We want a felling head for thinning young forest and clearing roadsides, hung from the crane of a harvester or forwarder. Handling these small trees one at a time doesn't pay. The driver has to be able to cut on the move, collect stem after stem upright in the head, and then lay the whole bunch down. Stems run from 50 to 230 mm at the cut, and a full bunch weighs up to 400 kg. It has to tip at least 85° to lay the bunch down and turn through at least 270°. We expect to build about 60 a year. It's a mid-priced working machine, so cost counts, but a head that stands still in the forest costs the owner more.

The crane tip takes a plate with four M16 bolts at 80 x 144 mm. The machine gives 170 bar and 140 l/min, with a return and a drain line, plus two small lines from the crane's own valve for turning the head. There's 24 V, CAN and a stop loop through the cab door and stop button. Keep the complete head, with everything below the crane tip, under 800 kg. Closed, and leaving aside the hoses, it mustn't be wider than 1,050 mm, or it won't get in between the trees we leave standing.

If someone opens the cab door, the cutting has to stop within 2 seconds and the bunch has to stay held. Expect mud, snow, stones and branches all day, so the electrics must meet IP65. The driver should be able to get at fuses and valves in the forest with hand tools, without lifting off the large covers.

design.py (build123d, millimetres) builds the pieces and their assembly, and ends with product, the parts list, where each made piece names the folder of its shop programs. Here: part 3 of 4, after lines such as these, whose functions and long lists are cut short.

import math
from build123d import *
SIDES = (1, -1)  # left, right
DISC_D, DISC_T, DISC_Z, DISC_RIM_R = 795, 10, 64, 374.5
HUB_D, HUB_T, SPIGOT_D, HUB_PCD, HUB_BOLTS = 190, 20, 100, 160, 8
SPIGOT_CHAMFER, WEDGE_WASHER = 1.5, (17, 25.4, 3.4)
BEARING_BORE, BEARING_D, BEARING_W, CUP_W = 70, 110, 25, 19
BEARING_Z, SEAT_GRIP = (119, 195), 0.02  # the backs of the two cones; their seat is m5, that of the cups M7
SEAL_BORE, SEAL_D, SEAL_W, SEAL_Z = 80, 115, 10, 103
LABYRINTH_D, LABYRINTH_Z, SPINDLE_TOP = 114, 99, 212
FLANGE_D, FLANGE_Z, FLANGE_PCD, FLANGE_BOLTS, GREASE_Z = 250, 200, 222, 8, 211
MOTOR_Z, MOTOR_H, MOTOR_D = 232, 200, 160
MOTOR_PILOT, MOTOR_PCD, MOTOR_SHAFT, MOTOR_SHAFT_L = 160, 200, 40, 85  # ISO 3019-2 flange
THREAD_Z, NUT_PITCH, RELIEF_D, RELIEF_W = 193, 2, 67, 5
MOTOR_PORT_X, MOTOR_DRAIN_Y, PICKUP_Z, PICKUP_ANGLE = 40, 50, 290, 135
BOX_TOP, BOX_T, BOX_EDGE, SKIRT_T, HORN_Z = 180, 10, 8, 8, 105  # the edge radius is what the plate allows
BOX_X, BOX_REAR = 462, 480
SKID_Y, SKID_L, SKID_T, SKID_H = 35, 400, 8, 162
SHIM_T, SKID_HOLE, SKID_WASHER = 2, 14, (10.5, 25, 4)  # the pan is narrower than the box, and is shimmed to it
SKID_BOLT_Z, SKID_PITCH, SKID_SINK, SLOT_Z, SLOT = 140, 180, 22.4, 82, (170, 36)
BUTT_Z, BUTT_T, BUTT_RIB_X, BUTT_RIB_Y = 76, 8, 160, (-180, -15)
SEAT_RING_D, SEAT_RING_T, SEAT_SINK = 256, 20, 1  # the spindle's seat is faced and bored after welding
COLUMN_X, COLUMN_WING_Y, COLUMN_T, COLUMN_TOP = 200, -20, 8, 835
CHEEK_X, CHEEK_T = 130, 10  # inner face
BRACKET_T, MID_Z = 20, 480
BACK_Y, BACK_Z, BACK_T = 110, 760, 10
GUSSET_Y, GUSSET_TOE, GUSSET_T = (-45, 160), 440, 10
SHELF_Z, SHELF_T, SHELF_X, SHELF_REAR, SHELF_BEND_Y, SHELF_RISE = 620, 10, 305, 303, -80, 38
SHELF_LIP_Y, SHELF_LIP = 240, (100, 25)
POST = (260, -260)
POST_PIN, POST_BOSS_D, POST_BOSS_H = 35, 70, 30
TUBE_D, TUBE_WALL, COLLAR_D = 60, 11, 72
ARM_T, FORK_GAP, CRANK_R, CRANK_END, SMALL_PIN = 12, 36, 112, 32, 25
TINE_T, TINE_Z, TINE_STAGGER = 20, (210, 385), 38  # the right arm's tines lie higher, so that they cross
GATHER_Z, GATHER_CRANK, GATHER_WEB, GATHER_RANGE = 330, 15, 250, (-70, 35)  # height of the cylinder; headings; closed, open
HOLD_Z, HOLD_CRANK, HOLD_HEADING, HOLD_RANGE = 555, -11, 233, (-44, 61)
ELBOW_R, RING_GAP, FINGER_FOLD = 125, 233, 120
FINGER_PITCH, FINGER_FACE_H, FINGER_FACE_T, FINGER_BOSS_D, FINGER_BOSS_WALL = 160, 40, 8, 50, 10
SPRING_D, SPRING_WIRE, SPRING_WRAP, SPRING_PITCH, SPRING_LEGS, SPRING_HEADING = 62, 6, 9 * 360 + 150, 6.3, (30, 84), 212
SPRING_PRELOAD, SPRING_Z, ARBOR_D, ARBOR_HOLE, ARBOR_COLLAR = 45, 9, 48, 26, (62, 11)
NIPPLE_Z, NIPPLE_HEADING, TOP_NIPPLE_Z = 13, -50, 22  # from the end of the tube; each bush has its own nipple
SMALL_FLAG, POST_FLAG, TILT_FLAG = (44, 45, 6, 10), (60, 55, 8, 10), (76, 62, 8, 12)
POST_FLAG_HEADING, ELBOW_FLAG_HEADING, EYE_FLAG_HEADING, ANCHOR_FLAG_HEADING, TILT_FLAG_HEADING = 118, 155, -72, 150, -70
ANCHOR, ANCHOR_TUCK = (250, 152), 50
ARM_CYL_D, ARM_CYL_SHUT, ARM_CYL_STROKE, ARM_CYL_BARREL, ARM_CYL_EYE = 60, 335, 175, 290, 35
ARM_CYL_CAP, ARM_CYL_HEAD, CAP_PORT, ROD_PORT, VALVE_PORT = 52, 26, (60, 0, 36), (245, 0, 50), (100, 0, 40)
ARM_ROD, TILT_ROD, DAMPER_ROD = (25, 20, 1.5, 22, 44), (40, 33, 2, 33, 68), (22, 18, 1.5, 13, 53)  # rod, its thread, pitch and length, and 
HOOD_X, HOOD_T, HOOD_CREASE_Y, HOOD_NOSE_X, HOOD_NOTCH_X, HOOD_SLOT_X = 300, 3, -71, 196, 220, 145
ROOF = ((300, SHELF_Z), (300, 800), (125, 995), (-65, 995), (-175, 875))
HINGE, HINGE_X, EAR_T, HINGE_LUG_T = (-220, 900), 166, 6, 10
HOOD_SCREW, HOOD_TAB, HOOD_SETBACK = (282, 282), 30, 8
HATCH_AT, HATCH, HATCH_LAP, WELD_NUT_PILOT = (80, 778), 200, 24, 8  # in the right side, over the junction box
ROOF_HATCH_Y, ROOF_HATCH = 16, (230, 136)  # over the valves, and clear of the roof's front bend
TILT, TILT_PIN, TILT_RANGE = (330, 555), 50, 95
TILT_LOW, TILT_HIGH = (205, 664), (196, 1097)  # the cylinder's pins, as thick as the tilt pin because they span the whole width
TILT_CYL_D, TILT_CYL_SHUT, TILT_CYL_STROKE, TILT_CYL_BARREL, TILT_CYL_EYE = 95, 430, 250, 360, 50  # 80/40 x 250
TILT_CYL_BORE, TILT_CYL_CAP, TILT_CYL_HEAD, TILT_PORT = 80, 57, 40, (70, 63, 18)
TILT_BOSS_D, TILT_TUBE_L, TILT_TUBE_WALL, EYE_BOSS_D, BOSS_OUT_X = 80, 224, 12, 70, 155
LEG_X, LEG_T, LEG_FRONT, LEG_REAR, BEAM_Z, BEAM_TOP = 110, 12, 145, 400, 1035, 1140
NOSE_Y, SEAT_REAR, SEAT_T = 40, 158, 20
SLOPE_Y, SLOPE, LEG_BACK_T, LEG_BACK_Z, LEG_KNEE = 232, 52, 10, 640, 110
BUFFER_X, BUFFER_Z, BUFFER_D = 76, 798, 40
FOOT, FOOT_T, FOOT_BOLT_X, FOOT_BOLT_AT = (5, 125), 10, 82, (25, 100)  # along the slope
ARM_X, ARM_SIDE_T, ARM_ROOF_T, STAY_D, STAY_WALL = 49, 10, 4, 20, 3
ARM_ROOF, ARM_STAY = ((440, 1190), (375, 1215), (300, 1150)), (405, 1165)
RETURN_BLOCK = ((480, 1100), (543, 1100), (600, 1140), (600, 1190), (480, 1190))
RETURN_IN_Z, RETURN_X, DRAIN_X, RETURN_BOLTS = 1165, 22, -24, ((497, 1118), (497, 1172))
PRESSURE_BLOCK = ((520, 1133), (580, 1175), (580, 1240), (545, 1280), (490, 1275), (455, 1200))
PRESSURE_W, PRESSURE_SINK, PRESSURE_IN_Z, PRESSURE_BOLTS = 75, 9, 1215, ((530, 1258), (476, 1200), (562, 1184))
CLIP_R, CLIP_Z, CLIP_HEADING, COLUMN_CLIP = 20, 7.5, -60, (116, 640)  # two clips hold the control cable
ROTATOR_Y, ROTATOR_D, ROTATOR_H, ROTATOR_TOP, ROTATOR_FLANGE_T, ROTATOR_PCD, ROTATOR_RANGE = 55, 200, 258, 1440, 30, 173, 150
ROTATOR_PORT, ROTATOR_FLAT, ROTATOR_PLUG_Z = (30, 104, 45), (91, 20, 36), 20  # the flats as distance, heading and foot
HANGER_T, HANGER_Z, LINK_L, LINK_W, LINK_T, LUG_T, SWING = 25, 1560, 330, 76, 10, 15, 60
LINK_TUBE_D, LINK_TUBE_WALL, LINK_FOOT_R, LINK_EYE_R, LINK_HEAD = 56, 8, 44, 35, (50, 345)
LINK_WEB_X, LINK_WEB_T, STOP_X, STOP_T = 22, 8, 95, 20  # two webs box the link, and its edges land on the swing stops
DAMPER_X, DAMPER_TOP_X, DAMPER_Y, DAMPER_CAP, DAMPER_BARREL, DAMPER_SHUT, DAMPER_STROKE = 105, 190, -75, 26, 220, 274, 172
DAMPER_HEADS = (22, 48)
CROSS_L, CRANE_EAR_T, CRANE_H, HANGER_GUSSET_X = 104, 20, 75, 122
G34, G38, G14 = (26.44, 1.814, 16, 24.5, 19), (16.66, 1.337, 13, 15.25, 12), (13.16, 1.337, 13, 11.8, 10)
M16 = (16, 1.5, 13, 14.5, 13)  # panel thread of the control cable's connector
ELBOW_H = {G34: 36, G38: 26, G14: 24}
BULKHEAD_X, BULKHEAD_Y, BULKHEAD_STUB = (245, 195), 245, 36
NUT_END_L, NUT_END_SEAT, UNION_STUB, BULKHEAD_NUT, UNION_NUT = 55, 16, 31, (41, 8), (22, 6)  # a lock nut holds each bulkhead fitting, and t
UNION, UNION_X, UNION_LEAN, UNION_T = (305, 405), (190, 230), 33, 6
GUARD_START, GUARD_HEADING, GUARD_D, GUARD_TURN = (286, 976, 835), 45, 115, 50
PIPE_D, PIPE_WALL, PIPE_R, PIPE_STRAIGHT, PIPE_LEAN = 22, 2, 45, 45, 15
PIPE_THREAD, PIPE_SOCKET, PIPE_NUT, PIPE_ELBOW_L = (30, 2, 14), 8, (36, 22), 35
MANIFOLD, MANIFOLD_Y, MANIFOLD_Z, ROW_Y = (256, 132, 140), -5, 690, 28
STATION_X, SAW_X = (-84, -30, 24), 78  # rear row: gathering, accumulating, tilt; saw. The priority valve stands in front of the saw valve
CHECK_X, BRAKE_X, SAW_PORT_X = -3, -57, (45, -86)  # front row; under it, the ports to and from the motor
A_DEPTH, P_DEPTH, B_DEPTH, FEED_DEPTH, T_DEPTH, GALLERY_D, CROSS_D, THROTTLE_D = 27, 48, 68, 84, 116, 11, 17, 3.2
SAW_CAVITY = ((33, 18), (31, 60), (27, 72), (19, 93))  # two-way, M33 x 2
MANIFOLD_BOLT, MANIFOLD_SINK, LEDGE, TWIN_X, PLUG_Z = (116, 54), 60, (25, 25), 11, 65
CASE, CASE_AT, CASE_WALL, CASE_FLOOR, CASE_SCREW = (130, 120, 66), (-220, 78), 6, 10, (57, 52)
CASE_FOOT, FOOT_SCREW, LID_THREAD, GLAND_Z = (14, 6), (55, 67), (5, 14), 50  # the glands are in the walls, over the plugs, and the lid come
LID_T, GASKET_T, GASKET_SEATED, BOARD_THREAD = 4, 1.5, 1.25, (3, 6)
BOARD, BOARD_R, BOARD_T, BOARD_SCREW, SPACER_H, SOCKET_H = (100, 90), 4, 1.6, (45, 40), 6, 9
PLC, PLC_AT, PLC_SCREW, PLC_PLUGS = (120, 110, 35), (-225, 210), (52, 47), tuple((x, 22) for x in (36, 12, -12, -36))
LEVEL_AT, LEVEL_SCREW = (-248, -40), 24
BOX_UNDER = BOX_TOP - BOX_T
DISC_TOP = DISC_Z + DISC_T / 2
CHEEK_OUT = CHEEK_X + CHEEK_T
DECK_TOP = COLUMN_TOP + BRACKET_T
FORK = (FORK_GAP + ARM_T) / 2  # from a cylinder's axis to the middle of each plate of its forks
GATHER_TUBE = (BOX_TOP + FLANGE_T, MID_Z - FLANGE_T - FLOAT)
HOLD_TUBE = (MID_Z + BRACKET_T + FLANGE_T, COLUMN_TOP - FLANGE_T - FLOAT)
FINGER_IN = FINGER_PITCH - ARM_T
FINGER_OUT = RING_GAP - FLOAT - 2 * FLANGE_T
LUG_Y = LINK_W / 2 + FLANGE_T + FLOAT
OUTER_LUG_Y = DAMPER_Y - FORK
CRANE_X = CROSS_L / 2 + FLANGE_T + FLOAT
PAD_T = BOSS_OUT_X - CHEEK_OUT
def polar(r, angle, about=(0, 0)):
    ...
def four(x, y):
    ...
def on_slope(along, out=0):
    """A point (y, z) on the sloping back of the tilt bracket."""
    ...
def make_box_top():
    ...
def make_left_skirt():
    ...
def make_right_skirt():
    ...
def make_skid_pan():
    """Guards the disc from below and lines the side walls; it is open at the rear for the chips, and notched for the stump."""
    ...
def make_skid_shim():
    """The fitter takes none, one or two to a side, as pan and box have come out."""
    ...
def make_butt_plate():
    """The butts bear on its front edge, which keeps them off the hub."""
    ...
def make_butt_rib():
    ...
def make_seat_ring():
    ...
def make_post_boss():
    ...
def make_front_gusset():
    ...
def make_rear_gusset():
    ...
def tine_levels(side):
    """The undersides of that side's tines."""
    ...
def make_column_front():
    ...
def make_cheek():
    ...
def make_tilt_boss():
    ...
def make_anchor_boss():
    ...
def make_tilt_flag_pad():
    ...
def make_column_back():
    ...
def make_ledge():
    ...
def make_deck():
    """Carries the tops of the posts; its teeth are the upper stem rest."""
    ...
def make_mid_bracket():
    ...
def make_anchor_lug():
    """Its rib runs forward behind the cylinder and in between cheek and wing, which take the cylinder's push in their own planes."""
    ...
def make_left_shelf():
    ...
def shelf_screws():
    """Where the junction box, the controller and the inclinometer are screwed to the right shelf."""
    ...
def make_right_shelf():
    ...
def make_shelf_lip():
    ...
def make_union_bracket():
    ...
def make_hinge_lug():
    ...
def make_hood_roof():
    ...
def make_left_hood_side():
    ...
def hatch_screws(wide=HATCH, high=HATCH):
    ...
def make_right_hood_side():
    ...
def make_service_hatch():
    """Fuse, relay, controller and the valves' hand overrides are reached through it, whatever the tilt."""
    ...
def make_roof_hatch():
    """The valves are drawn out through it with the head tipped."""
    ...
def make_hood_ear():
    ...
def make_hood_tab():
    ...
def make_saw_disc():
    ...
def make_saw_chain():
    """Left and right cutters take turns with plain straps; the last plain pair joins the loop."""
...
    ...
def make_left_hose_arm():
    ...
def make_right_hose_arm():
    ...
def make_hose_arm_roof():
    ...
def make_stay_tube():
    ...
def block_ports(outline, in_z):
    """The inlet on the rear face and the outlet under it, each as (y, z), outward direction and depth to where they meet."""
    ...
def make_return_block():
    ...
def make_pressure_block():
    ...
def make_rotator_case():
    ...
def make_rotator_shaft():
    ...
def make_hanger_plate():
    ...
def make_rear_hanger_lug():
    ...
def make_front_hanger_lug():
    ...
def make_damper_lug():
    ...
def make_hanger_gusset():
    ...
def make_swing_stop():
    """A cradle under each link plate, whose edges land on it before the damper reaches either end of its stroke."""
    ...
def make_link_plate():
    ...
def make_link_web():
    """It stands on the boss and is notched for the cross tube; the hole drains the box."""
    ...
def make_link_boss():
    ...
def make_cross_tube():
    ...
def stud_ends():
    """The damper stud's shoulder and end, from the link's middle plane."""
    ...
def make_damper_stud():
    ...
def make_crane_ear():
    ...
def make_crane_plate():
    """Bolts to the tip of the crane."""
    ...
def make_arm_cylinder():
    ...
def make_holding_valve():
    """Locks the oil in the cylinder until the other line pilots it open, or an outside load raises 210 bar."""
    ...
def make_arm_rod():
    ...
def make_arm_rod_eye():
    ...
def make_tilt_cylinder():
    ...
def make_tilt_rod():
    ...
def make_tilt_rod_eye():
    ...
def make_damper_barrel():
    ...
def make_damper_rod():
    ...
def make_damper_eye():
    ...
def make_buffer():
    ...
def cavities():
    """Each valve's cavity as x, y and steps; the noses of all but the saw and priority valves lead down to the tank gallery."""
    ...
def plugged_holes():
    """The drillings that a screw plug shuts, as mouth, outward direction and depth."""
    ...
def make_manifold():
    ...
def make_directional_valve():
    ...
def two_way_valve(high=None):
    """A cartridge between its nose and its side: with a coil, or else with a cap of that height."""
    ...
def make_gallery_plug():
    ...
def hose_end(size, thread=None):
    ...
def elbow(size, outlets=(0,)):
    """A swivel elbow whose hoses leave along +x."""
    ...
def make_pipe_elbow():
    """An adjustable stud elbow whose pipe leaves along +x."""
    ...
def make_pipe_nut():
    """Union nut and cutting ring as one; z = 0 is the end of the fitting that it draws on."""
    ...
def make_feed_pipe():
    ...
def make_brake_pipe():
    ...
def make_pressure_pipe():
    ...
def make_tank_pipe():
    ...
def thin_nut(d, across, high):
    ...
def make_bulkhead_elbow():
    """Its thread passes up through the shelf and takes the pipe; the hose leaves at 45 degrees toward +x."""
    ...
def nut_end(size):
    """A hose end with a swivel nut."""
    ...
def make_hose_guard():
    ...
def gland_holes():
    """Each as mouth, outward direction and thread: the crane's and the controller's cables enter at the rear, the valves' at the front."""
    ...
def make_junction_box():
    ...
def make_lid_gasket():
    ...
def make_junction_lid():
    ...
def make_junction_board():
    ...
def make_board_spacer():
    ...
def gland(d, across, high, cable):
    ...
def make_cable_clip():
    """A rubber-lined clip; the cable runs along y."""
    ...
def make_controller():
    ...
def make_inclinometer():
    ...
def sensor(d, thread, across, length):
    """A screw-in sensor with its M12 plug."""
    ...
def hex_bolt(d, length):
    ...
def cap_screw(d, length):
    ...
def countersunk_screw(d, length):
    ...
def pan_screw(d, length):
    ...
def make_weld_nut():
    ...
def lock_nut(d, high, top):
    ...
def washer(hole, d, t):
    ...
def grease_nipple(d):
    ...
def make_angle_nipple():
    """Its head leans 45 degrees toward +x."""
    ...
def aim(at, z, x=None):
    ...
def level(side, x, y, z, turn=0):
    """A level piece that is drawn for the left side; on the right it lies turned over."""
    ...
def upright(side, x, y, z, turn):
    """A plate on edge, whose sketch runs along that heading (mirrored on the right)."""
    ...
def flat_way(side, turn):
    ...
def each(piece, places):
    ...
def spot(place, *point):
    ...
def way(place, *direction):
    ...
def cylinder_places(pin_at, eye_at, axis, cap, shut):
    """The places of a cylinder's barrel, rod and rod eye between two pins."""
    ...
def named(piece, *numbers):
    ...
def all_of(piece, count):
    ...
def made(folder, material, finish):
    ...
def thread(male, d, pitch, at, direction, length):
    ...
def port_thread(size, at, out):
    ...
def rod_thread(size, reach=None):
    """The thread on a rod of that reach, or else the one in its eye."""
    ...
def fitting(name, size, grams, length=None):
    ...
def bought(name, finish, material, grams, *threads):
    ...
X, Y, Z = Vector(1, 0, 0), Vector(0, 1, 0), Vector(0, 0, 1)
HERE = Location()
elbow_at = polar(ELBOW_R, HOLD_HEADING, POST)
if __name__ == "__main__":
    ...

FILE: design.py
    ring_z = {s: HOLD_Z - s * FORK for s in SIDES}
    finger_z = {s: ring_z[s] + (ARM_T + RING_GAP) / 2 for s in SIDES}
    top_ring_z = {s: ring_z[s] + ARM_T + RING_GAP for s in SIDES}
    fingers = [level(s, *elbow_at, finger_z[s], HOLD_HEADING) for s in SIDES]
    finger_halves = [f * Rot(0, 90 - 90 * s, 0) * Rot(0, 0, -90) for f in fingers for s in SIDES]
    springs = {hand: [f * Pos(0, 0, hand * SPRING_Z) * Rot(0, 0, SPRING_HEADING) for f in fingers] for hand in SIDES}
    tubes = {ends: [aim((s * POST[0], POST[1], ends[0]), Z, flat_way(s, NIPPLE_HEADING)) for s in SIDES] for ends in (GATHER_TUBE, HOLD_TUBE)}
    post_bushes = [aim((s * POST[0], POST[1], z), Z * up, flat_way(s, NIPPLE_HEADING)) for ends in tubes for s in SIDES for z, up in zip(ends, (-1, 1))]
    post_bushes += [aim((0, ROTATOR_Y + s * LINK_W / 2, HANGER_Z), Y * s) for s in SIDES]
    post_bushes += [aim((s * CROSS_L / 2, ROTATOR_Y, HANGER_Z + LINK_L), X * s) for s in SIDES]
    small_bushes = [half * Pos(0, 0, FINGER_OUT / 2) for half in finger_halves]
    tilt_tube = aim((-TILT_TUBE_L / 2, *TILT), X, Y)
    link_boss, cross_tube = aim((0, ROTATOR_Y - LINK_W / 2, HANGER_Z), Y, -Z), aim((-CROSS_L / 2, ROTATOR_Y, HANGER_Z + LINK_L), X, Y + Z)
    tilt_bushes = [aim((s * TILT_TUBE_L / 2, *TILT), X * s) for s in SIDES]
    nipples = [t * aim((TUBE_D / 2, 0, GATHER_TUBE[1] - GATHER_TUBE[0] - NIPPLE_Z), X) for t in tubes[GATHER_TUBE]]
    nipples += [t * aim((COLLAR_D / 2, 0, NIPPLE_Z), X) for t in tubes[HOLD_TUBE]] + [tilt_tube * aim((TILT_BOSS_D / 2, 0, TILT_TUBE_L / 2), X)]
    nipples += [half * aim((FINGER_BOSS_D / 2, 0, FINGER_OUT / 2 - NIPPLE_Z), X) for half in finger_halves]
    nipples += [link_boss * aim((LINK_TUBE_D / 2, 0, LINK_W / 2), X), cross_tube * aim((LINK_TUBE_D / 2, 0, CROSS_L / 2), X)]
    nipples += [t * aim((TUBE_D / 2, 0, NIPPLE_Z), X) for t in tubes[GATHER_TUBE]]
    nipples += [t * aim((-d / 2, 0, HOLD_TUBE[1] - HOLD_TUBE[0] - TOP_NIPPLE_Z), -X) for t, d in zip(tubes[HOLD_TUBE], (COLLAR_D, TUBE_D))]

    # Cylinders: the lower pair has its ports on top, the upper pair underneath
    ARMS = [(s, z, crank, up) for z, crank, up in ((GATHER_Z, GATHER_CRANK, 1), (HOLD_Z, HOLD_CRANK, -1)) for s in SIDES]
    ARM_NAMES = ["left gathering", "right gathering", "left accumulating", "right accumulating"]
    anchors = [Vector(s * ANCHOR[0], ANCHOR[1], z) for s, z, _, _ in ARMS]
    crank_pins = [Vector(s * POST[0], POST[1], z) + Vector(flat_way(s, crank)) * CRANK_R for s, z, crank, _ in ARMS]
    rams = [cylinder_places(a, c, Z * arm[3], ARM_CYL_CAP, ARM_CYL_SHUT) for a, c, arm in zip(anchors, crank_pins, ARMS)]
    tilt_ram = cylinder_places((0, *TILT_LOW), (0, *TILT_HIGH), X, TILT_CYL_CAP, TILT_CYL_SHUT)
    damper_top, damper_foot = (DAMPER_TOP_X, ROTATOR_Y + DAMPER_Y, HANGER_Z + LINK_L), (DAMPER_X, ROTATOR_Y + DAMPER_Y, HANGER_Z)
    damper = cylinder_places(damper_top, damper_foot, Y, DAMPER_CAP, DAMPER_SHUT)
    stud = aim((DAMPER_TOP_X, ROTATOR_Y, HANGER_Z + LINK_L), -Y)
    eyes = [places[k] for places in (*rams, damper) for k in (0, 2)]
    nipples += [places[2] * aim((r, 0, 0), X) for places, r in zip((*rams, tilt_ram, damper), (*[ARM_CYL_HEAD] * 4, TILT_CYL_HEAD, DAMPER_HEADS[1]))]
    nipples += [damper[0] * aim((-DAMPER_HEADS[0], 0, 0), -X)]
    angle_nipples = [ram[0] * aim((-ARM_CYL_HEAD, 0, 0), -X, Y * s * up) for ram, (s, _, _, up) in zip(rams, ARMS)] + [tilt_ram[0] * aim((-TILT_CYL_HEAD, 0, 0), -X, -Y)]

    # Pins: each place is the face that the flag lies on, with x toward its screw
    fork_face = FORK + ARM_T / 2
    small_seats = [aim(c + Z * fork_face * up, Z * up, flat_way(arm[0], arm[2] + 180)) for c, arm, up in zip(crank_pins, ARMS, (1, 1, 1, -1))]
    small_seats += [aim(a + Z * fork_face * up, Z * up, X * -s) for a, (s, _, _, up) in zip(anchors, ARMS)]
    small_seats += [aim(Vector(damper_foot) - Y * fork_face, -Y, -Z)]
    small_seats += [aim((s * elbow_at[0], elbow_at[1], top_ring_z[s] + ARM_T / 2), Z, flat_way(s, HOLD_HEADING + ELBOW_FLAG_HEADING)) for s in SIDES]
    post_seats = [aim((s * POST[0], POST[1], DECK_TOP), Z, flat_way(s, POST_FLAG_HEADING)) for s in SIDES]
    post_seats += [aim((0, ROTATOR_Y + LUG_Y + LUG_T, HANGER_Z), Y, -Z), aim((-CRANE_X - CRANE_EAR_T, ROTATOR_Y, HANGER_Z + LINK_L), -X, Z)]
    tilt_seats = [aim((x, *at), X * x, (0, *polar(1, turn))) for x, at, turn in  # the tilt pin draws out to the right, clear of the bulkheads
                  ((-BOSS_OUT_X, TILT, TILT_FLAG_HEADING), (BOSS_OUT_X, TILT_LOW, ANCHOR_FLAG_HEADING), (LEG_X, TILT_HIGH, EYE_FLAG_HEADING))]
    small_top, post_top, tilt_top = (Pos(0, 0, size[2]) for size in (SMALL_FLAG, POST_FLAG, TILT_FLAG))

    # Screws; all that go into tapped holes have thread locker, but for the disc's, which have wedge-lock washers
    ring = lambda pcd, count, start, z, about=(0, 0): [Pos(*polar(pcd / 2, start + k * 360 / count, about), z) for k in range(count)]
    FLIP = Rot(180, 0, 0)
    disc_seats = [p * FLIP for p in ring(HUB_PCD, HUB_BOLTS, 0, DISC_TOP - DISC_T)]
    skid_screws = [aim((s * BOX_X, SKID_Y + k * SKID_PITCH, SKID_BOLT_Z), X * s) for s in SIDES for k in (-1, 0, 1)]
    skid_washers = [p * Pos(0, 0, -SKIRT_T - SHIM_T - SKID_T) * FLIP for p in skid_screws]
    hatch_seats = [aim((-HOOD_X - HOOD_T, HATCH_AT[0] + y, HATCH_AT[1] + z), -X) for y, z in hatch_screws()]
    hatch_seats += [Pos(x, ROOF_HATCH_Y + y, ROOF[2][1] + HOOD_T) for x, y in hatch_screws(*ROOF_HATCH)]
    hinge_bolts = [aim((s * (HINGE_X + HINGE_LUG_T), *HINGE), X * s) for s in SIDES]
    stay_bolt = aim((ARM_X + ARM_SIDE_T, *ARM_STAY), X)
    big_nuts = [p * Pos(0, 0, -HINGE_LUG_T - EAR_T) * FLIP for p in hinge_bolts] + [aim((-ARM_X - ARM_SIDE_T, *ARM_STAY), -X)]
    slope_out = Vector(0, *polar(1, 90 - SLOPE))
    foot_bolts = [aim((s * FOOT_BOLT_X, *on_slope(along, FOOT_T)), slope_out) for s in SIDES for along in FOOT_BOLT_AT]
    block_seats = [aim((-ARM_X - ARM_SIDE_T, *at), -X, (0, *polar(1, CLIP_HEADING))) for at in RETURN_BOLTS]
    column_clip = aim((-CHEEK_X, *COLUMN_CLIP), X, -Y)
    pressure_x = ARM_X + ARM_SIDE_T + PRESSURE_W / 2
    case_screws, plc_screws, level_screws = shelf_screws()
    case = Pos(*CASE_AT, SHELF_Z)
    lid_top = case * Pos(0, 0, CASE[2] + GASKET_SEATED + LID_T)
    board = case * Pos(0, 0, CASE_FLOOR + SPACER_H)
    manifold = Pos(0, MANIFOLD_Y, MANIFOLD_Z)
    valves = [manifold * Pos(x, y, MANIFOLD[2]) for x, y, _ in cavities()]
    brake_valve = valves[6] * Rot(0, 0, 180)
    glands = [case * aim(at, out) for at, out, _ in gland_holes()]
    rotator = Pos(0, ROTATOR_Y, BEAM_TOP)
    motor = Pos(0, 0, MOTOR_Z)

    half_y, half_x, lean = MANIFOLD[1] / 2, MANIFOLD[0] / 2, Vector(0, *polar(1, PIPE_LEAN))
    pressure_ports = [aim((pressure_x, *at), (0, *out)) for at, out, _ in block_ports(PRESSURE_BLOCK, PRESSURE_IN_Z)]
    return_ports, drain_ports = ([aim((x, *at), (0, *out)) for at, out, _ in block_ports(RETURN_BLOCK, RETURN_IN_Z)] for x in (RETURN_X, DRAIN_X))
    large_ends = [*pressure_ports, *return_ports]
    pipe_elbows = [p for s, x in zip(SIDES, SAW_PORT_X) for p in (motor * aim((s * MOTOR_PORT_X, 0, MOTOR_H), Z, Y), manifold * aim((x, -ROW_Y, 0), -Z, Y))]
    pipe_elbows += [manifold * aim((half_x, ROW_Y, MANIFOLD[2] - depth), X, lean) for depth in (P_DEPTH, T_DEPTH)]
    pipe_nuts = [p * aim((PIPE_ELBOW_L, 0, ELBOW_H[G34]), X, Y) for p in pipe_elbows] + [Pos(x, BULKHEAD_Y, SHELF_Z - SHELF_T + BULKHEAD_STUB) for x in BULKHEAD_X]
    gallery_plugs = [manifold * aim(at, out) for at, out, _ in plugged_holes()]
    rod_ports = [ram[0] * aim(ROD_PORT, -X) for ram in rams]
    tilt_ports = [tilt_ram[0] * aim((*TILT_PORT[:2], s * TILT_PORT[2]), -X) for s in SIDES]
    rotator_ports = [rotator * aim((s * ROTATOR_PORT[0], *ROTATOR_PORT[1:]), Y) for s in SIDES]
    small_ends = [*rod_ports, *tilt_ports, *rotator_ports]
    cap_ports = [aim(spot(ram[0], *CAP_PORT), Z * up, X * -s) for ram, (s, _, _, up) in zip(rams, ARMS)]
    a_ports = [manifold * aim((x, -half_y, MANIFOLD[2] - A_DEPTH), -Y, -Z) for x in STATION_X]
    b_ports = [manifold * aim((x, half_y, MANIFOLD[2] - B_DEPTH), Y, out) for x, out in zip(STATION_X, (-Z, -Z, X))]
    small_elbows, twin_elbows = [*cap_ports, a_ports[2], b_ports[2]], [*a_ports[:2], *b_ports[:2]]
    motor_drain = motor * aim((0, MOTOR_DRAIN_Y, MOTOR_H), Z, Y)
    bulkheads = [aim((x, BULKHEAD_Y, SHELF_Z - SHELF_T), -Z, Y) for x in BULKHEAD_X]
    union = aim((0, *UNION), (0, *polar(1, 90 + UNION_LEAN)), X)
    union_under = [union * Pos(x, 0, -UNION_T / 2) * FLIP for x in UNION_X]
    union_nuts, union_over = ([union * Pos(x, 0, z) for x in UNION_X] for z in (UNION_T / 2, UNION_STUB - NUT_END_SEAT - UNION_T / 2))
    pickup = aim((*polar(MOTOR_D / 2 - 1, PICKUP_ANGLE), PICKUP_Z), (*polar(1, PICKUP_ANGLE), 0))
    gauge = manifold * aim((-half_x, ROW_Y, MANIFOLD[2] - P_DEPTH), -X)
    guard = Pos(*GUARD_START) * Rot(0, 0, GUARD_HEADING)

    assembly = Compound(children=[
        Pos(0, 0, BOX_TOP - BOX_T / 2) * make_box_top(),  # Box top-1
        HERE * make_left_skirt(),  # Left skirt-1
        HERE * make_right_skirt(),  # Right skirt-1
        HERE * make_skid_pan(),  # Skid pan-1
        *each(make_skid_shim(), [upright(s, BOX_X - SKIRT_T - SHIM_T / 2, SKID_Y, SKID_BOLT_Z, 90) for s in SIDES]),  # Skid shim
        *each(countersunk_screw(10, 35), skid_screws),  # Skid screw
        *each(washer(*SKID_WASHER), skid_washers),  # Skid washer
        *each(lock_nut(10, 8.4, 11.4), [p * Pos(0, 0, SKID_WASHER[2]) for p in skid_washers]),  # Skid nut
        Pos(0, 0, BUTT_Z + BUTT_T / 2) * make_butt_plate(),  # Butt plate-1
        *each(make_butt_rib(), [upright(s, BUTT_RIB_X, 0, 0, 90) for s in SIDES]),  # Butt rib
        Pos(0, 0, BOX_UNDER - SEAT_RING_T / 2) * make_seat_ring(),  # Seat ring-1
        *each(make_post_boss(), [Pos(s * POST[0], POST[1], BOX_UNDER - POST_BOSS_H) for s in SIDES]),  # Post boss
        *each(make_front_gusset(), [upright(s, COLUMN_X, GUSSET_Y[0], BOX_TOP, 0) for s in SIDES]),  # Front gusset
        *each(make_rear_gusset(), [upright(s, CHEEK_OUT, GUSSET_Y[1], BOX_TOP, 0) for s in SIDES]),  # Rear gusset
        Pos(0, 0, BOX_TOP) * make_column_front(),  # Column front-1
        *each(make_cheek(), [upright(s, CHEEK_X + CHEEK_T / 2, 0, 0, 90) for s in SIDES]),  # Cheek
        *each(make_tilt_boss(), [aim((s * BOSS_OUT_X, *TILT), X * -s) for s in SIDES]),  # Tilt boss
        *each(make_anchor_boss(), [aim((s * BOSS_OUT_X, *TILT_LOW), X * -s) for s in SIDES]),  # Anchor boss
        *each(make_tilt_flag_pad(), [seat * Pos(TILT_FLAG[1], 0, -PAD_T) for seat in tilt_seats[:2]]),  # Tilt flag pad
        upright(1, 0, BACK_Y + BACK_T / 2, 0, 0) * make_column_back(),  # Column back-1
        *each(make_ledge(), [Pos(s * CHEEK_X, MANIFOLD_Y, MANIFOLD_Z) * Rot(0, 0, 90 - 90 * s) for s in SIDES]),  # Ledge
        Pos(0, 0, COLUMN_TOP + BRACKET_T / 2) * make_deck(),  # Deck-1
        *each(make_mid_bracket(), [level(s, 0, 0, MID_Z + BRACKET_T / 2) for s in SIDES]),  # Mid bracket
        *each(make_anchor_lug(), [level(s, *ANCHOR, z + k * FORK) for s, z, _, _ in ARMS for k in (-1, 1)]),  # Anchor lug
        HERE * make_left_shelf(),  # Left shelf-1
        HERE * make_right_shelf(),  # Right shelf-1
        *each(make_shelf_lip(), [upright(s, SHELF_X - SHELF_T / 2, SHELF_LIP_Y, SHELF_Z - SHELF_T, 90) for s in SIDES]),  # Shelf lip
        union * make_union_bracket(),  # Union bracket-1
        *each(make_hinge_lug(), [upright(s, HINGE_X + HINGE_LUG_T / 2, 0, 0, 90) for s in SIDES]),  # Hinge lug
        *each(make_buffer(), [aim((s * BUFFER_X, BACK_Y + BACK_T, BUFFER_Z), Y) for s in SIDES]),  # Buffer

        HERE * make_hood_roof(),  # Hood roof-1
        HERE * make_left_hood_side(),  # Left hood side-1
        HERE * make_right_hood_side(),  # Right hood side-1
        *each(make_hood_ear(), [upright(s, HINGE_X - EAR_T / 2, 0, 0, 90) for s in SIDES]),  # Hood ear
        *each(make_hood_tab(), [Pos(s * HOOD_SCREW[0], HOOD_SCREW[1], SHELF_Z + SHELF_T / 2) for s in SIDES]),  # Hood tab
        *each(hex_bolt(12, 35), hinge_bolts),  # Hinge bolt
        *each(lock_nut(12, 10.8, 14.4), big_nuts),  # Lock nut
        *each(hex_bolt(10, 20), [aim((s * HOOD_SCREW[0], HOOD_SCREW[1], SHELF_Z - SHELF_T), -Z) for s in SIDES]),  # Hood screw

        upright(-1, HOOD_X + HOOD_T / 2, *HATCH_AT, 90) * make_service_hatch(),  # Service hatch-1
        Pos(0, ROOF_HATCH_Y, ROOF[2][1] + HOOD_T / 2) * make_roof_hatch(),  # Roof hatch-1
        *each(make_weld_nut(), [p * Pos(0, 0, -2 * HOOD_T) * FLIP for p in hatch_seats]),  # Hatch nut
        *each(hex_bolt(6, 12), hatch_seats),  # Hatch screw

        Pos(0, 0, DISC_Z) * make_saw_disc(),  # Saw disc-1
        Pos(0, 0, DISC_Z) * make_saw_chain(),  # Saw chain-1
        *each(washer(*WEDGE_WASHER), disc_seats),  # Disc washer
        *each(hex_bolt(16, 30), [seat * Pos(0, 0, WEDGE_WASHER[2]) for seat in disc_seats]),  # Disc bolt
        HERE * make_spindle(),  # Spindle-1
        HERE * make_bearing_housing(),  # Bearing housing-1
        *each(make_bearing_cone(), [Pos(0, 0, BEARING_Z[0]), Pos(0, 0, BEARING_Z[1]) * FLIP]),  # Bearing cone
        *each(make_bearing_cup(), [Pos(0, 0, BEARING_Z[0]), Pos(0, 0, BEARING_Z[1]) * FLIP]),  # Bearing cup
        Pos(0, 0, SEAL_Z) * make_shaft_seal(),  # Shaft seal-1
        Pos(0, 0, BEARING_Z[1]) * make_locknut(),  # Spindle nut-1
        HERE * make_motor_flange(),  # Motor flange-1
        *each(cap_screw(12, 80), ring(FLANGE_PCD, FLANGE_BOLTS, 180 / FLANGE_BOLTS, MOTOR_Z)),  # Housing screw
        motor * make_motor_case(),  # Motor case-1
        motor * make_motor_shaft(),  # Motor shaft-1
        *each(cap_screw(16, 45), ring(MOTOR_PCD, 4, 45, MOTOR_Z + 20)),  # Motor screw
        pickup * sensor(12, 22, 17, 45),  # Speed sensor-1

        *each(make_gathering_tube(), tubes[GATHER_TUBE]),  # Gathering tube
        *each(make_tine(), [level(s, *POST, z + TINE_T / 2) for s in SIDES for z in tine_levels(s)]),  # Tine
        *each(make_tine_web(), [upright(s, *POST, tine_levels(s)[0] + TINE_T, GATHER_WEB) for s in SIDES]),  # Tine web
        *each(make_crank(), [level(s, *POST, GATHER_Z + k * FORK, GATHER_CRANK) for s in SIDES for k in (-1, 1)]),  # Crank
        *each(make_saddle_crank(), [level(s, *POST, HOLD_Z + s * FORK, HOLD_CRANK) for s in SIDES]),  # Saddle crank
        *each(make_accumulating_tube(), tubes[HOLD_TUBE]),  # Accumulating tube
        *each(make_lower_collar(), tubes[HOLD_TUBE]),  # Lower collar
        Pos(*POST, top_ring_z[1] + ARM_T / 2) * Rot(0, 0, NIPPLE_HEADING) * make_upper_collar(),  # Upper collar-1
        *each(make_crank_ring(), [level(s, *POST, ring_z[s], HOLD_HEADING) for s in SIDES]),  # Crank ring
        *each(make_top_ring(), [level(s, *POST, top_ring_z[s], HOLD_HEADING) for s in SIDES]),  # Top ring
        *each(make_stop_web(), [upright(s, *POST, finger_z[s], HOLD_HEADING) for s in SIDES]),  # Stop web
        *each(make_finger_plate(), [f * Pos(0, 0, k * FINGER_PITCH / 2) for f in fingers for k in SIDES]),  # Finger plate
        *each(make_finger_face(), [f * Pos(0, 0, k * FINGER_PITCH / 2) for f in fingers for k in SIDES]),  # Finger face
        *each(make_finger_boss(), [half * Pos(0, 0, FINGER_IN / 2) for half in finger_halves]),  # Finger boss
        *each(make_spring_sleeve(), [f * Rot(0, 0, sleeve_start()) for f in fingers]),  # Spring sleeve
        *each(make_spring_arbor(), fingers),  # Spring arbor
        *each(make_left_hand_spring(), springs[1]),  # Left-hand spring
        *each(make_right_hand_spring(), springs[-1]),  # Right-hand spring
        *each(make_small_bush(), small_bushes),  # Small bush
        *each(make_post_bush(), post_bushes),  # Post bush
        *each(make_tilt_bush(), tilt_bushes),  # Tilt bush
        *each(grease_nipple(6), nipples),  # Grease nipple
        *each(make_angle_nipple(), angle_nipples),  # Angle nipple
        aim((0, FLANGE_D / 2, GREASE_Z), Y) * grease_nipple(10),  # Spindle nipple-1
        *each(make_arm_cylinder(), [ram[0] for ram in rams]),  # Arm cylinder
        *each(make_arm_rod(), [ram[1] for ram in rams]),  # Arm rod
        *each(make_arm_rod_eye(), [ram[2] for ram in rams]),  # Arm rod eye
        *each(make_holding_valve(), [ram[0] * Pos(*VALVE_PORT) for ram in rams]),  # Holding valve
        *each(eye_bush(SMALL_PIN, ARM_CYL_EYE), eyes),  # Eye bush

        *each(make_cylinder_pin(), [seat * small_top for seat in small_seats[:9]]),  # Cylinder pin
        *each(make_elbow_pin(), [seat * small_top for seat in small_seats[9:]]),  # Elbow pin
        *each(make_small_flag(), [seat * Pos(0, 0, SMALL_FLAG[2] / 2) for seat in small_seats]),  # Small flag
        *each(hex_bolt(10, 16), [seat * small_top * Pos(SMALL_FLAG[1], 0) for seat in small_seats]),  # Small flag screw
        *each(make_post_pin(), [seat * post_top for seat in post_seats[:2]]),  # Post pin
        post_seats[2] * post_top * make_hanger_pin(),  # Hanger pin-1
        post_seats[3] * post_top * make_crane_pin(),  # Crane pin-1
        *each(make_post_flag(), [seat * Pos(0, 0, POST_FLAG[2] / 2) for seat in post_seats]),  # Post flag
        *each(hex_bolt(10, 20), [seat * post_top * Pos(POST_FLAG[1], 0) for seat in post_seats]),  # Post flag screw
        *each(make_tilt_pin(), [seat * tilt_top for seat in tilt_seats[:2]]),  # Tilt pin
        tilt_seats[2] * tilt_top * make_eye_pin(),  # Eye pin-1
        *each(make_tilt_flag(), [seat * Pos(0, 0, TILT_FLAG[2] / 2) for seat in tilt_seats]),  # Tilt flag
        *each(hex_bolt(12, 20), [seat * tilt_top * Pos(TILT_FLAG[1], 0) for seat in tilt_seats]),  # Tilt flag screw

        *each(make_bracket_side(), [upright(s, LEG_X - LEG_T / 2, 0, 0, 90) for s in SIDES]),  # Bracket side
        Pos(0, NOSE_Y, BEAM_Z) * Rot(0, 0, 180) * make_bracket_nose(),  # Bracket nose-1
        Pos(0, 0, BEAM_TOP - SEAT_T / 2) * make_rotator_seat(),  # Rotator seat-1
        HERE * make_bracket_back(),  # Bracket back-1
        tilt_tube * make_tilt_tube(),  # Tilt tube-1
        *each(make_eye_boss(), [aim((s * LEG_X, *TILT_HIGH), X * -s) for s in SIDES]),  # Eye boss
        *each(make_stop_pad(), [upright(s, 0, LEG_FRONT + LEG_T / 2, BUFFER_Z, 0) for s in SIDES]),  # Stop pad
        tilt_ram[0] * make_tilt_cylinder(),  # Tilt cylinder-1
        tilt_ram[1] * make_tilt_rod(),  # Tilt rod-1
        tilt_ram[2] * make_tilt_rod_eye(),  # Tilt rod eye-1
        *each(eye_bush(TILT_PIN, TILT_CYL_EYE), tilt_ram[::2]),  # Tilt eye bush
        aim((0, *on_slope(0, FOOT_T / 2)), slope_out, X) * make_arm_foot(),  # Arm foot-1
        *each(hex_bolt(10, 20), foot_bolts),  # Foot bolt
        upright(1, ARM_X + ARM_SIDE_T / 2, 0, 0, 90) * make_left_hose_arm(),  # Left hose arm-1
        upright(-1, ARM_X + ARM_SIDE_T / 2, 0, 0, 90) * make_right_hose_arm(),  # Right hose arm-1
        HERE * make_hose_arm_roof(),  # Hose arm roof-1
        aim((0, *ARM_STAY), X) * make_stay_tube(),  # Stay tube-1
        stay_bolt * hex_bolt(12, 140),  # Stay bolt-1
        HERE * make_return_block(),  # Return block-1
        *each(make_cable_clip(), [block_seats[0], column_clip]),  # Cable clip
        column_clip * Pos(0, 0, 2) * hex_bolt(10, 12),  # Clip screw-1
        block_seats[1] * washer(10.5, 20, 2),  # Block washer-1
        *each(cap_screw(10, 120), [seat * Pos(0, 0, 2) for seat in block_seats]),  # Return block screw
        Pos(pressure_x, 0, 0) * make_pressure_block(),  # Pressure block-1
        *each(cap_screw(8, 75), [aim((pressure_x + PRESSURE_W / 2 - PRESSURE_SINK, *at), X) for at in PRESSURE_BOLTS]),  # Pressure block screw

        rotator * make_rotator_case(),  # Rotator case-1
        rotator * make_rotator_shaft(),  # Rotator shaft-1
        *each(cap_screw(16, 45), [p * FLIP for p in ring(ROTATOR_PCD, 6, 30, BEAM_TOP - SEAT_T, (0, ROTATOR_Y))]),  # Rotator screw
        Pos(0, ROTATOR_Y, ROTATOR_TOP + HANGER_T / 2) * make_hanger_plate(),  # Hanger plate-1
        *each(cap_screw(16, 65), ring(ROTATOR_PCD, 6, 0, ROTATOR_TOP + HANGER_T, (0, ROTATOR_Y))),  # Hanger screw
        upright(1, 0, ROTATOR_Y + LUG_Y + LUG_T / 2, HANGER_Z, 0) * make_rear_hanger_lug(),  # Rear hanger lug-1
        upright(1, 0, ROTATOR_Y - LUG_Y - LUG_T / 2, HANGER_Z, 0) * make_front_hanger_lug(),  # Front hanger lug-1
        upright(1, DAMPER_X, ROTATOR_Y + OUTER_LUG_Y, HANGER_Z, 0) * make_damper_lug(),  # Damper lug-1
        upright(1, HANGER_GUSSET_X, ROTATOR_Y - LUG_Y, ROTATOR_TOP + HANGER_T, 90) * make_hanger_gusset(),  # Hanger gusset-1
        *each(make_swing_stop(), [upright(1, 0, ROTATOR_Y + s * (LUG_Y - STOP_T / 2), HANGER_Z, 0) for s in SIDES]),  # Swing stop
        *each(make_link_plate(), [upright(1, 0, ROTATOR_Y + s * (LINK_W - LINK_T) / 2, HANGER_Z, 0) for s in SIDES]),  # Link plate
        *each(make_link_web(), [upright(s, LINK_WEB_X + LINK_WEB_T / 2, ROTATOR_Y, HANGER_Z, 90) for s in SIDES]),  # Link web
        link_boss * make_link_boss(),  # Link boss-1
        cross_tube * make_cross_tube(),  # Cross tube-1
        stud * make_damper_stud(),  # Damper stud-1
        stud * Pos(0, 0, stud_ends()[1]) * washer(13, 37, 3),  # Stud washer-1
        stud * Pos(0, 0, stud_ends()[1] + 3) * hex_bolt(12, 20),  # Stud screw-1
        damper[0] * make_damper_barrel(),  # Damper barrel-1
        damper[1] * make_damper_rod(),  # Damper rod-1
        damper[2] * make_damper_eye(),  # Damper eye-1
        *each(make_crane_ear(), [upright(s, CRANE_X + CRANE_EAR_T / 2, ROTATOR_Y, HANGER_Z + LINK_L, 90) for s in SIDES]),  # Crane ear
        Pos(0, ROTATOR_Y, HANGER_Z + LINK_L + CRANE_H + CRANE_EAR_T / 2) * make_crane_plate(),  # Crane plate-1
        guard * make_hose_guard(),  # Hose guard-1

        manifold * make_manifold(),  # Manifold-1
        *each(cap_screw(8, 90), [manifold * Pos(*at, MANIFOLD[2] - MANIFOLD_SINK) for at in four(*MANIFOLD_BOLT)]),  # Manifold screw
        *each(make_directional_valve(), valves[:3]),  # Directional valve
        valves[3] * two_way_valve(),  # Saw valve-1
        valves[4] * two_way_valve(48),  # Priority valve-1
        valves[5] * two_way_valve(18),  # Make-up valve-1
        brake_valve * two_way_valve(),  # Brake valve-1
        *each(make_gallery_plug(), gallery_plugs),  # Gallery plug
        gauge * sensor(G14[0], 11, 22, 70),  # Pressure sensor-1
        *each(hose_end(G34), large_ends),  # Large hose end
        *each(hose_end(G38), drain_ports),  # Drain hose end
        *each(hose_end(G14), small_ends),  # Small hose end
        *each(make_pipe_elbow(), pipe_elbows),  # Pipe elbow
        *each(make_pipe_nut(), pipe_nuts),  # Pipe nut
        HERE * make_feed_pipe(),  # Feed pipe-1
        HERE * make_brake_pipe(),  # Brake pipe-1
        HERE * make_pressure_pipe(),  # Pressure pipe-1
        HERE * make_tank_pipe(),  # Tank pipe-1
        motor_drain * elbow(G38),  # Drain elbow-1
        *each(elbow(G14), small_elbows),  # Small elbow
        *each(elbow(G14, (-TWIN_X, TWIN_X)), twin_elbows),  # Twin elbow
        *each(make_bulkhead_elbow(), bulkheads),  # Bulkhead elbow
        *each(thin_nut(PIPE_THREAD[0], *BULKHEAD_NUT), [Pos(x, BULKHEAD_Y, SHELF_Z) for x in BULKHEAD_X]),  # Bulkhead nut
        union_under[0] * hose_end(G38, UNION_STUB),  # Drain union-1
        union_nuts[0] * thin_nut(G38[0], *UNION_NUT),  # Drain lock nut-1
        union_over[0] * nut_end(G38),  # Drain nut end-1
        union_under[1] * hose_end(M16, UNION_STUB),  # Control plug-1
        union_nuts[1] * thin_nut(M16[0], *UNION_NUT),  # Plug lock nut-1
        union_over[1] * nut_end(M16),  # Control socket-1

        case * make_junction_box(),  # Junction box-1
        *each(make_board_spacer(), [case * Pos(*at, CASE_FLOOR) for at in four(*BOARD_SCREW)]),  # Board spacer
        board * make_junction_board(),  # Junction board-1
        *each(pan_screw(3, 6), [board * Pos(*at, BOARD_T) for at in four(*BOARD_SCREW)]),  # Board screw
        case * Pos(0, 0, CASE[2] + GASKET_SEATED / 2) * make_lid_gasket(),  # Lid gasket-1
        lid_top * Pos(0, 0, -LID_T / 2) * make_junction_lid(),  # Junction lid-1
        *each(cap_screw(5, 16), [lid_top * Pos(*at) for at in four(*CASE_SCREW)]),  # Lid screw
        *each(gland(16, 19, 25, 9), glands[:2]),  # Main gland
        *each(gland(12, 15, 22, 6), glands[2:]),  # Valve gland
        Pos(*PLC_AT, SHELF_Z) * make_controller(),  # Controller-1
        Pos(*LEVEL_AT, SHELF_Z) * make_inclinometer(),  # Inclinometer-1
        *each(cap_screw(5, 16), [Pos(*at, SHELF_Z + 8) for at in plc_screws + level_screws] + [Pos(*at, SHELF_Z + CASE_FOOT[1]) for at in case_screws]),  # Shelf screw
    ])

    # ---------------------------------------------------------------- pieces
    S355, WEAR, ALLOY, BRONZE, ALU = "structural steel S355", "wear steel 450 HB", "alloy steel 42CrMo4", "phosphor bronze", "aluminium 6061-T6"
    GREY, YELLOW, GREEN, PALE, DARK = "#95978d paint", "#f2c12e paint", "#b3ae22 paint", "#c3c4ae paint", "#38352f paint"
    made_of = {
        (S355, GREY): ["Box top", "Left skirt", "Right skirt", "Butt rib", "Seat ring", "Post boss", "Front gusset", "Rear gusset", "Column front", "Cheek", "Tilt boss",
                       "Anchor boss", "Tilt flag pad", "Column back", "Ledge", "Deck", "Mid bracket", "Anchor lug", "Left shelf", "Right shelf", "Shelf lip",
                       "Union bracket", "Hinge lug", "Bracket side", "Bracket nose", "Rotator seat", "Bracket back", "Tilt tube", "Eye boss", "Stop pad", "Hanger plate",
                       "Rear hanger lug", "Front hanger lug", "Damper lug", "Hanger gusset", "Link plate", "Link boss", "Cross tube", "Damper stud", "Crane ear", "Crane plate",
                       "Swing stop", "Link web", "Small flag", "Post flag", "Tilt flag"],
        (S355, YELLOW): ["Gathering tube", "Tine", "Tine web", "Crank", "Saddle crank", "Accumulating tube", "Lower collar", "Upper collar", "Crank ring", "Top ring", "Stop web",
                         "Finger plate", "Finger face", "Finger boss", "Spring sleeve"],
        ("mild steel S235", GREEN): ["Hood roof", "Left hood side", "Right hood side", "Hood ear", "Hood tab", "Service hatch", "Roof hatch"],
        (S355, PALE): ["Arm foot", "Left hose arm", "Right hose arm", "Hose arm roof", "Stay tube"],
        (WEAR, DARK): ["Skid pan", "Butt plate"],
        (WEAR, "blackened steel"): ["Saw disc"],
        (ALLOY, "steel"): ["Spindle", "Cylinder pin", "Elbow pin", "Post pin", "Eye pin", "Hanger pin", "Crane pin", "Tilt pin"],
        (S355, DARK): ["Bearing housing", "Motor flange"],
        ("galvanised steel DX51D", "zinc steel"): ["Skid shim"],
        ("mild steel S235", "zinc steel"): ["Feed pipe", "Brake pipe", "Pressure pipe", "Tank pipe"],
        (BRONZE, "bronze"): ["Small bush", "Post bush", "Tilt bush"],
        ("spring steel", "zinc steel"): ["Left-hand spring", "Right-hand spring"],
        ("acetal (POM)", "black plastic"): ["Spring arbor"],
        (ALU, PALE): ["Return block", "Pressure block"],
        (ALU, "aluminium"): ["Manifold", "Junction box", "Junction lid"],
        ("rubber NBR", "black rubber"): ["Lid gasket"],
        ("FR4", "green plastic"): ["Junction board"],
    }
    pieces = {name: made(name.lower().replace(" ", "_").replace("-", "_"), *kind) for kind, names in made_of.items() for name in names}
    pieces["Spindle"]["threads"] = [thread(True, BEARING_BORE, NUT_PITCH, (0, 0, SPINDLE_TOP), -Z, SPINDLE_TOP - THREAD_Z)]
    pieces |= {name: {"bought": standard} for name, standard in {
        "Hinge bolt": "ISO4017 M12x35", "Lock nut": "ISO7040 M12", "Hood screw": "ISO4017 M10x20", "Disc bolt": "ISO4017 M16x30",
        "Housing screw": "ISO4762 M12x80", "Motor screw": "ISO4762 M16x45", "Small flag screw": "ISO4017 M10x16", "Post flag screw": "ISO4017 M10x20",
        "Tilt flag screw": "ISO4017 M12x20", "Foot bolt": "ISO4017 M10x20", "Stay bolt": "ISO4017 M12x140", "Block washer": "ISO7089 M10",
        "Return block screw": "ISO4762 M10x120", "Pressure block screw": "ISO4762 M8x75", "Rotator screw": "ISO4762 M16x45", "Hanger screw": "ISO4762 M16x65",
        "Stud screw": "ISO4017 M12x20", "Manifold screw": "ISO4762 M8x90", "Board screw": "ISO7045 M3x6", "Lid screw": "ISO4762 M5x16", "Skid nut": "ISO7040 M10",
        "Shelf screw": "ISO4762 M5x16", "Clip screw": "ISO4017 M10x12", "Hatch screw": "ISO4017 M6x12", "Main gland": "GLAND M16", "Valve gland": "GLAND M12"}.items()}
    ARM_RAM, TILT_RAM = "hydraulic cylinder 50/25 x 175, 250 bar", "hydraulic cylinder 80/40 x 250 with load-holding valve set to 210 bar, 250 bar"
    SAW_MOTOR = "axial piston motor 110 cm3 with spline W40 x 2 x 18, 250 bar"
    ROTATOR = "rotator: hydraulic single-vane motor with end stops and thrust bearings, 300 degrees, 60 kN, 2 kNm, 250 bar"
    CARTRIDGE, PIPE_END = thread(True, SAW_CAVITY[0][0], 2, (0, 0, 0), -Z, 16), thread(True, *PIPE_THREAD[:2], (PIPE_ELBOW_L, 0, ELBOW_H[G34]), -X, PIPE_THREAD[2] + 2)
    EYE_NIPPLE = lambda x: thread(False, 6, 1, (x, 0, 0), X * -math.copysign(1, x), 6.5)
    DAMPER, BEARING, ORIGIN = "hydraulic swing damper 40/22 x 172", "tapered roller bearing 32014 X, 70 x 110 x 25", (0, 0, 0)
    pieces |= {
        "Skid screw": {"bought": "ISO10642 M10x35", "finish": "blackened steel"},
        "Skid washer": bought("thick washer DIN 7349 M10, 10.5 x 25 x 4", "zinc steel", "steel", 13),
        "Hatch nut": bought("hexagon weld nut DIN 929 M6", GREEN, "steel", 3, thread(False, 6, 1, ORIGIN, Z, 5)),
        "Disc washer": bought("wedge-lock washer pair M16, 17 x 25.4 x 3.4", "zinc steel", "steel", 7),
        "Stud washer": bought("washer ISO 7093 M12, 13 x 37 x 3", "zinc steel", "steel", 22),
        "Buffer": bought("rubber buffer 40 x 25 with M10 stud", "black rubber", "rubber", 70, thread(True, 10, 1.5, ORIGIN, -Z, BACK_T)),
        "Saw chain": bought("harvester saw chain 3/4 inch, 3.1 gauge, 63 drive links", "steel", "steel", 2000),
        "Bearing cone": bought(BEARING, "steel", "steel", 560), "Bearing cup": bought(BEARING, "steel", "steel", 270),
        "Shaft seal": bought("radial shaft seal 80 x 115 x 10 NBR", "black rubber", "rubber", 75),
        "Spindle nut": bought("self-locking bearing nut KMK 14, M70 x 2", "blackened steel", "steel", 250, thread(False, BEARING_BORE, NUT_PITCH, ORIGIN, Z, 14)),
        "Motor case": bought(SAW_MOTOR, DARK, "cast iron", 27000, *(port_thread(G34, (s * MOTOR_PORT_X, 0, MOTOR_H), Z) for s in SIDES),
                             port_thread(G38, (0, MOTOR_DRAIN_Y, MOTOR_H), Z), thread(False, 12, 1, pickup.position - Z * MOTOR_Z, way(pickup, 0, 0, -1), 25)),
        "Motor shaft": bought(SAW_MOTOR, "steel", "steel", 8000),
        "Speed sensor": bought("inductive speed sensor M12 x 1, 24 V 0.3 W, with plug", "steel", "steel", 50, thread(True, 12, 1, ORIGIN, -Z, 22)),
        "Pressure sensor": bought("pressure transmitter 250 bar G1/4, 24 V 0.5 W, with plug", "steel", "steel", 90, thread(True, *G14[:2], ORIGIN, -Z, 11)),
        "Grease nipple": bought("grease nipple DIN 71412 A M6 x 1", "zinc steel", "steel", 4, thread(True, 6, 1, ORIGIN, -Z, 5.5)),
        "Angle nipple": bought("grease nipple DIN 71412 B M6 x 1, 45 degrees", "zinc steel", "steel", 8, thread(True, 6, 1, ORIGIN, -Z, 5.5)),
        "Spindle nipple": bought("grease nipple DIN 71412 A M10 x 1", "zinc steel", "steel", 7, thread(True, 10, 1, ORIGIN, -Z, 5.5)),
        "Eye bush": bought("wrapped bronze bush ISO 3547, 25 x 28 x 35, with grease pockets", "bronze", "bronze", 38),
        "Tilt eye bush": bought("wrapped bronze bush ISO 3547, 50 x 55 x 50, with grease pockets", "bronze", "bronze", 180),
        "Arm cylinder": bought(ARM_RAM, YELLOW, "steel", 3600, thread(False, *G14[:2], CAP_PORT, -Z, 12), thread(False, *M16[:2], VALVE_PORT, -Z, 12),
                               port_thread(G14, ROD_PORT, -X), EYE_NIPPLE(-ARM_CYL_HEAD)),
        "Holding valve": fitting("counterbalance cartridge valve M16 x 1.5, 30 l/min, relieves at 210 bar", M16, 110, 11),
        "Arm rod": bought(ARM_RAM, "chrome", "steel", 1400, rod_thread(ARM_ROD, ARM_CYL_SHUT - ARM_CYL_CAP)),
        "Arm rod eye": bought(ARM_RAM, YELLOW, "steel", 530, rod_thread(ARM_ROD), EYE_NIPPLE(ARM_CYL_HEAD)),
        "Tilt cylinder": bought(TILT_RAM, YELLOW, "steel", 8800, *(port_thread(G14, (*TILT_PORT[:2], s * TILT_PORT[2]), -X) for s in SIDES), EYE_NIPPLE(-TILT_CYL_HEAD)),
        "Tilt rod": bought(TILT_RAM, "chrome", "steel", 4250, rod_thread(TILT_ROD, TILT_CYL_SHUT - TILT_CYL_CAP)),
        "Tilt rod eye": bought(TILT_RAM, YELLOW, "steel", 1300, rod_thread(TILT_ROD), EYE_NIPPLE(TILT_CYL_HEAD)),
        "Damper barrel": bought(DAMPER, YELLOW, "steel", 1700, EYE_NIPPLE(-DAMPER_HEADS[0])),
        "Damper eye": bought(DAMPER, YELLOW, "steel", 1800, rod_thread(DAMPER_ROD), EYE_NIPPLE(DAMPER_HEADS[1])),
        "Damper rod": bought(DAMPER, "chrome", "steel", 700, rod_thread(DAMPER_ROD, DAMPER_SHUT - DAMPER_CAP)),
        "Rotator case": bought(ROTATOR, "#48443c paint", "ductile iron", 34000, *(thread(False, 16, 2, (*polar(ROTATOR_PCD / 2, 30 + 60 * k), 0), Z, 30) for k in range(6)),
                               *(port_thread(G14, (s * ROTATOR_PORT[0], *ROTATOR_PORT[1:]), Y) for s in SIDES)),
        "Rotator shaft": bought(ROTATOR, PALE, "steel", 26000,
                                *(thread(False, 16, 2, (*polar(ROTATOR_PCD / 2, 60 * k), ROTATOR_TOP - BEAM_TOP), -Z, ROTATOR_FLANGE_T) for k in range(6))),
        "Hose guard": bought("spiral hose guard 115 mm", "#d29a32 plastic", "HDPE", 1700),
        "Cable clip": bought("rubber-lined cable clip 9 mm, DIN 3016", "zinc steel", "steel", 25),
        "Directional valve": bought("cartridge solenoid valve 4/3, A and B to tank at rest, M27 x 2, 60 l/min, 24 V 19 W", "black plastic", "steel", 1100, thread(True, 27, 2, ORIGIN, -Z, 14)),
        "Saw valve": bought("cartridge solenoid valve 2/2 normally closed, M33 x 2, 150 l/min, 24 V 19 W", "black plastic", "steel", 850, CARTRIDGE),
        "Priority valve": bought("cartridge sequence valve, vented, set to 165 bar, M33 x 2, 150 l/min", "zinc steel", "steel", 480, CARTRIDGE),
        "Make-up valve": bought("cartridge check valve 0.3 bar, M33 x 2, 150 l/min", "zinc steel", "steel", 330, CARTRIDGE),
        "Brake valve": bought("cartridge relief valve set to 210 bar, unloaded by its solenoid, M33 x 2, 150 l/min, 24 V 19 W", "black plastic", "steel", 850, CARTRIDGE),
        "Large hose end": fitting("crimped hose end G3/4, DN19", G34, 330), "Drain hose end": fitting("crimped hose end G3/8, DN10", G38, 110),
        "Small hose end": fitting("crimped hose end G1/4, DN6", G14, 65),
        "Pipe elbow": bought("adjustable stud elbow ISO 8434-1 22L x G3/4, 250 bar", "zinc steel", "steel", 260, thread(True, *G34[:2], ORIGIN, -Z, G34[2] - 2), PIPE_END),
        "Pipe nut": bought("union nut with cutting ring ISO 8434-1 22L, 250 bar", "zinc steel", "steel", 90, thread(False, *PIPE_THREAD[:2], ORIGIN, -Z, PIPE_THREAD[2])),
        "Drain elbow": fitting("swivel hose elbow G3/8, DN10", G38, 170), "Small elbow": fitting("swivel hose elbow G1/4, DN6", G14, 110),
        "Twin elbow": fitting("swivel hose tee G1/4, 2 x DN6", G14, 190),
        "Bulkhead elbow": bought("bulkhead elbow 45 degrees ISO 8434-1 22L with swivel hose end DN19, 250 bar", "zinc steel", "steel", 660, thread(True, *PIPE_THREAD[:2], ORIGIN, -Z, BULKHEAD_STUB)),
        "Bulkhead nut": bought("bulkhead lock nut M30 x 2", "zinc steel", "steel", 47, thread(False, *PIPE_THREAD[:2], ORIGIN, Z, BULKHEAD_NUT[1])),
        "Drain lock nut": bought("bulkhead lock nut G3/8", "zinc steel", "steel", 10, thread(False, *G38[:2], ORIGIN, Z, UNION_NUT[1])),
        "Plug lock nut": bought("lock nut M16 x 1.5", "zinc steel", "steel", 10, thread(False, *M16[:2], ORIGIN, Z, UNION_NUT[1])),
        "Gallery plug": fitting("screw plug DIN 908 G3/4 with sealing ring", G34, 75, 12),
        "Drain union": fitting("bulkhead hose end G3/8, DN10", G38, 130, UNION_STUB),
        "Control plug": fitting("keyed circular bulkhead plug M16 x 1.5, 5 poles, 24 V 16 A", M16, 90, UNION_STUB),
        "Drain nut end": bought("crimped hose end with swivel nut G3/8, DN10", "zinc steel", "steel", 100, thread(False, *G38[:2], ORIGIN, Z, NUT_END_SEAT)),
        "Control socket": bought("keyed circular socket, 5 poles, 24 V 16 A", "zinc steel", "steel", 80, thread(False, *M16[:2], ORIGIN, Z, NUT_END_SEAT)),
        "Board spacer": bought("hexagon spacer M3 x 6, male and female", "brass", "brass", 1.3, thread(True, 3, 0.5, ORIGIN, -Z, 5), thread(False, 3, 0.5, (0, 0, SPACER_H), -Z, 5.2)),
        "Controller": bought("mobile PLC with CAN, 8 outputs of 2 A, 24 V 3 W, IP67", "black plastic", "aluminium", 600),
        "Inclinometer": bought("two-axis inclinometer, 24 V 0.5 W, with plug", "black plastic", "aluminium", 120),
    }

    # ---------------------------------------------------------------- bodies and joints
    SIDE_NAMES = ((1, "left"), (2, "right"))
    pair = lambda piece, n: named(piece, 2 * n - 1, 2 * n)

    small_pin = lambda n: [f"Cylinder pin-{n}" if n < 10 else f"Elbow pin-{n - 9}", f"Small flag-{n}", f"Small flag screw-{n}"]
    POST_PINS, TILT_PINS = ["Post pin-1", "Post pin-2", "Hanger pin-1", "Crane pin-1"], ["Tilt pin-1", "Tilt pin-2", "Eye pin-1"]
    post_pin = lambda n: [POST_PINS[n - 1], f"Post flag-{n}", f"Post flag screw-{n}"]
    tilt_pin = lambda n: [TILT_PINS[n - 1], f"Tilt flag-{n}", f"Tilt flag screw-{n}"]
    bodies = {
        "crane": ["Crane plate-1", *all_of("Crane ear", 2), *post_pin(4)],
        "link": [*all_of("Link plate", 2), *all_of("Link web", 2), "Link boss-1", "Cross tube-1", "Damper stud-1", "Stud washer-1", "Stud screw-1", *named("Post bush", 9, 10, 11, 12),
                 *named("Grease nipple", 10, 11)],
        "damper barrel": ["Damper barrel-1", "Eye bush-9", "Grease nipple-22"], "damper rod": ["Damper rod-1", "Damper eye-1", "Eye bush-10", "Grease nipple-21"],
        "hanger": ["Hanger plate-1", "Rear hanger lug-1", "Front hanger lug-1", "Damper lug-1", "Hanger gusset-1", *all_of("Swing stop", 2), *all_of("Hanger screw", 6), "Rotator shaft-1",
                   *post_pin(3), *small_pin(9)],
        "bracket": [*all_of("Bracket side", 2), "Bracket nose-1", "Rotator seat-1", "Bracket back-1", "Tilt tube-1", *all_of("Eye boss", 2), *all_of("Stop pad", 2),
                    *all_of("Tilt bush", 2), "Grease nipple-5", *tilt_pin(3), "Rotator case-1", *all_of("Rotator screw", 6), "Arm foot-1", *all_of("Foot bolt", 4),
                    "Left hose arm-1", "Right hose arm-1", "Hose arm roof-1", "Stay tube-1", "Stay bolt-1", "Lock nut-3", "Return block-1", "Cable clip-1", "Block washer-1",
                    *all_of("Return block screw", 2), "Pressure block-1", *all_of("Pressure block screw", 3), *all_of("Large hose end", 4), *all_of("Drain hose end", 2),
                    *named("Small hose end", 7, 8),
                    "Hose guard-1"],  # the guard is wound round the hoses, which alone carry it and swing it round with the bracket
        "tilt barrel": ["Tilt cylinder-1", *named("Small hose end", 5, 6), "Tilt eye bush-1", "Angle nipple-5"],
        "tilt rod": ["Tilt rod-1", "Tilt rod eye-1", "Tilt eye bush-2", "Grease nipple-20"],
        "disc": ["Saw disc-1", *all_of("Disc washer", HUB_BOLTS), *all_of("Disc bolt", HUB_BOLTS), "Spindle-1", *all_of("Bearing cone", 2), "Spindle nut-1", "Motor shaft-1",
                 "Saw chain-1"],
    }
    for n, side in SIDE_NAMES:
        bodies[f"{side} gathering arm"] = [f"Gathering tube-{n}", *pair("Tine", n), f"Tine web-{n}", *pair("Crank", n), *pair("Post bush", n), *named("Grease nipple", n, n + 11), *small_pin(n)]
        bodies[f"{side} accumulating arm"] = [*(f"{piece}-{n}" for piece in ("Accumulating tube", "Lower collar", "Crank ring", "Top ring", "Stop web", "Saddle crank")),
                                              *pair("Post bush", n + 2), *named("Grease nipple", n + 2, n + 13), *small_pin(n + 2), *small_pin(n + 9), *["Upper collar-1"] * (n == 1)]
        bodies[f"{side} finger"] = [*pair("Finger plate", n), *pair("Finger face", n), *pair("Finger boss", n), *pair("Small bush", n), *named("Grease nipple", 2 * n + 4, 2 * n + 5),
                                    *(f"{piece}-{n}" for piece in ("Spring sleeve", "Spring arbor", "Left-hand spring", "Right-hand spring"))]
    for n, name in enumerate(ARM_NAMES, 1):
        bodies[f"{name} barrel"] = [f"Arm cylinder-{n}", f"Small hose end-{n}", f"Small elbow-{n}", f"Holding valve-{n}", f"Eye bush-{2 * n - 1}", f"Angle nipple-{n}"]
        bodies[f"{name} rod"] = [f"Arm rod-{n}", f"Arm rod eye-{n}", f"Eye bush-{2 * n}", f"Grease nipple-{n + 15}"]
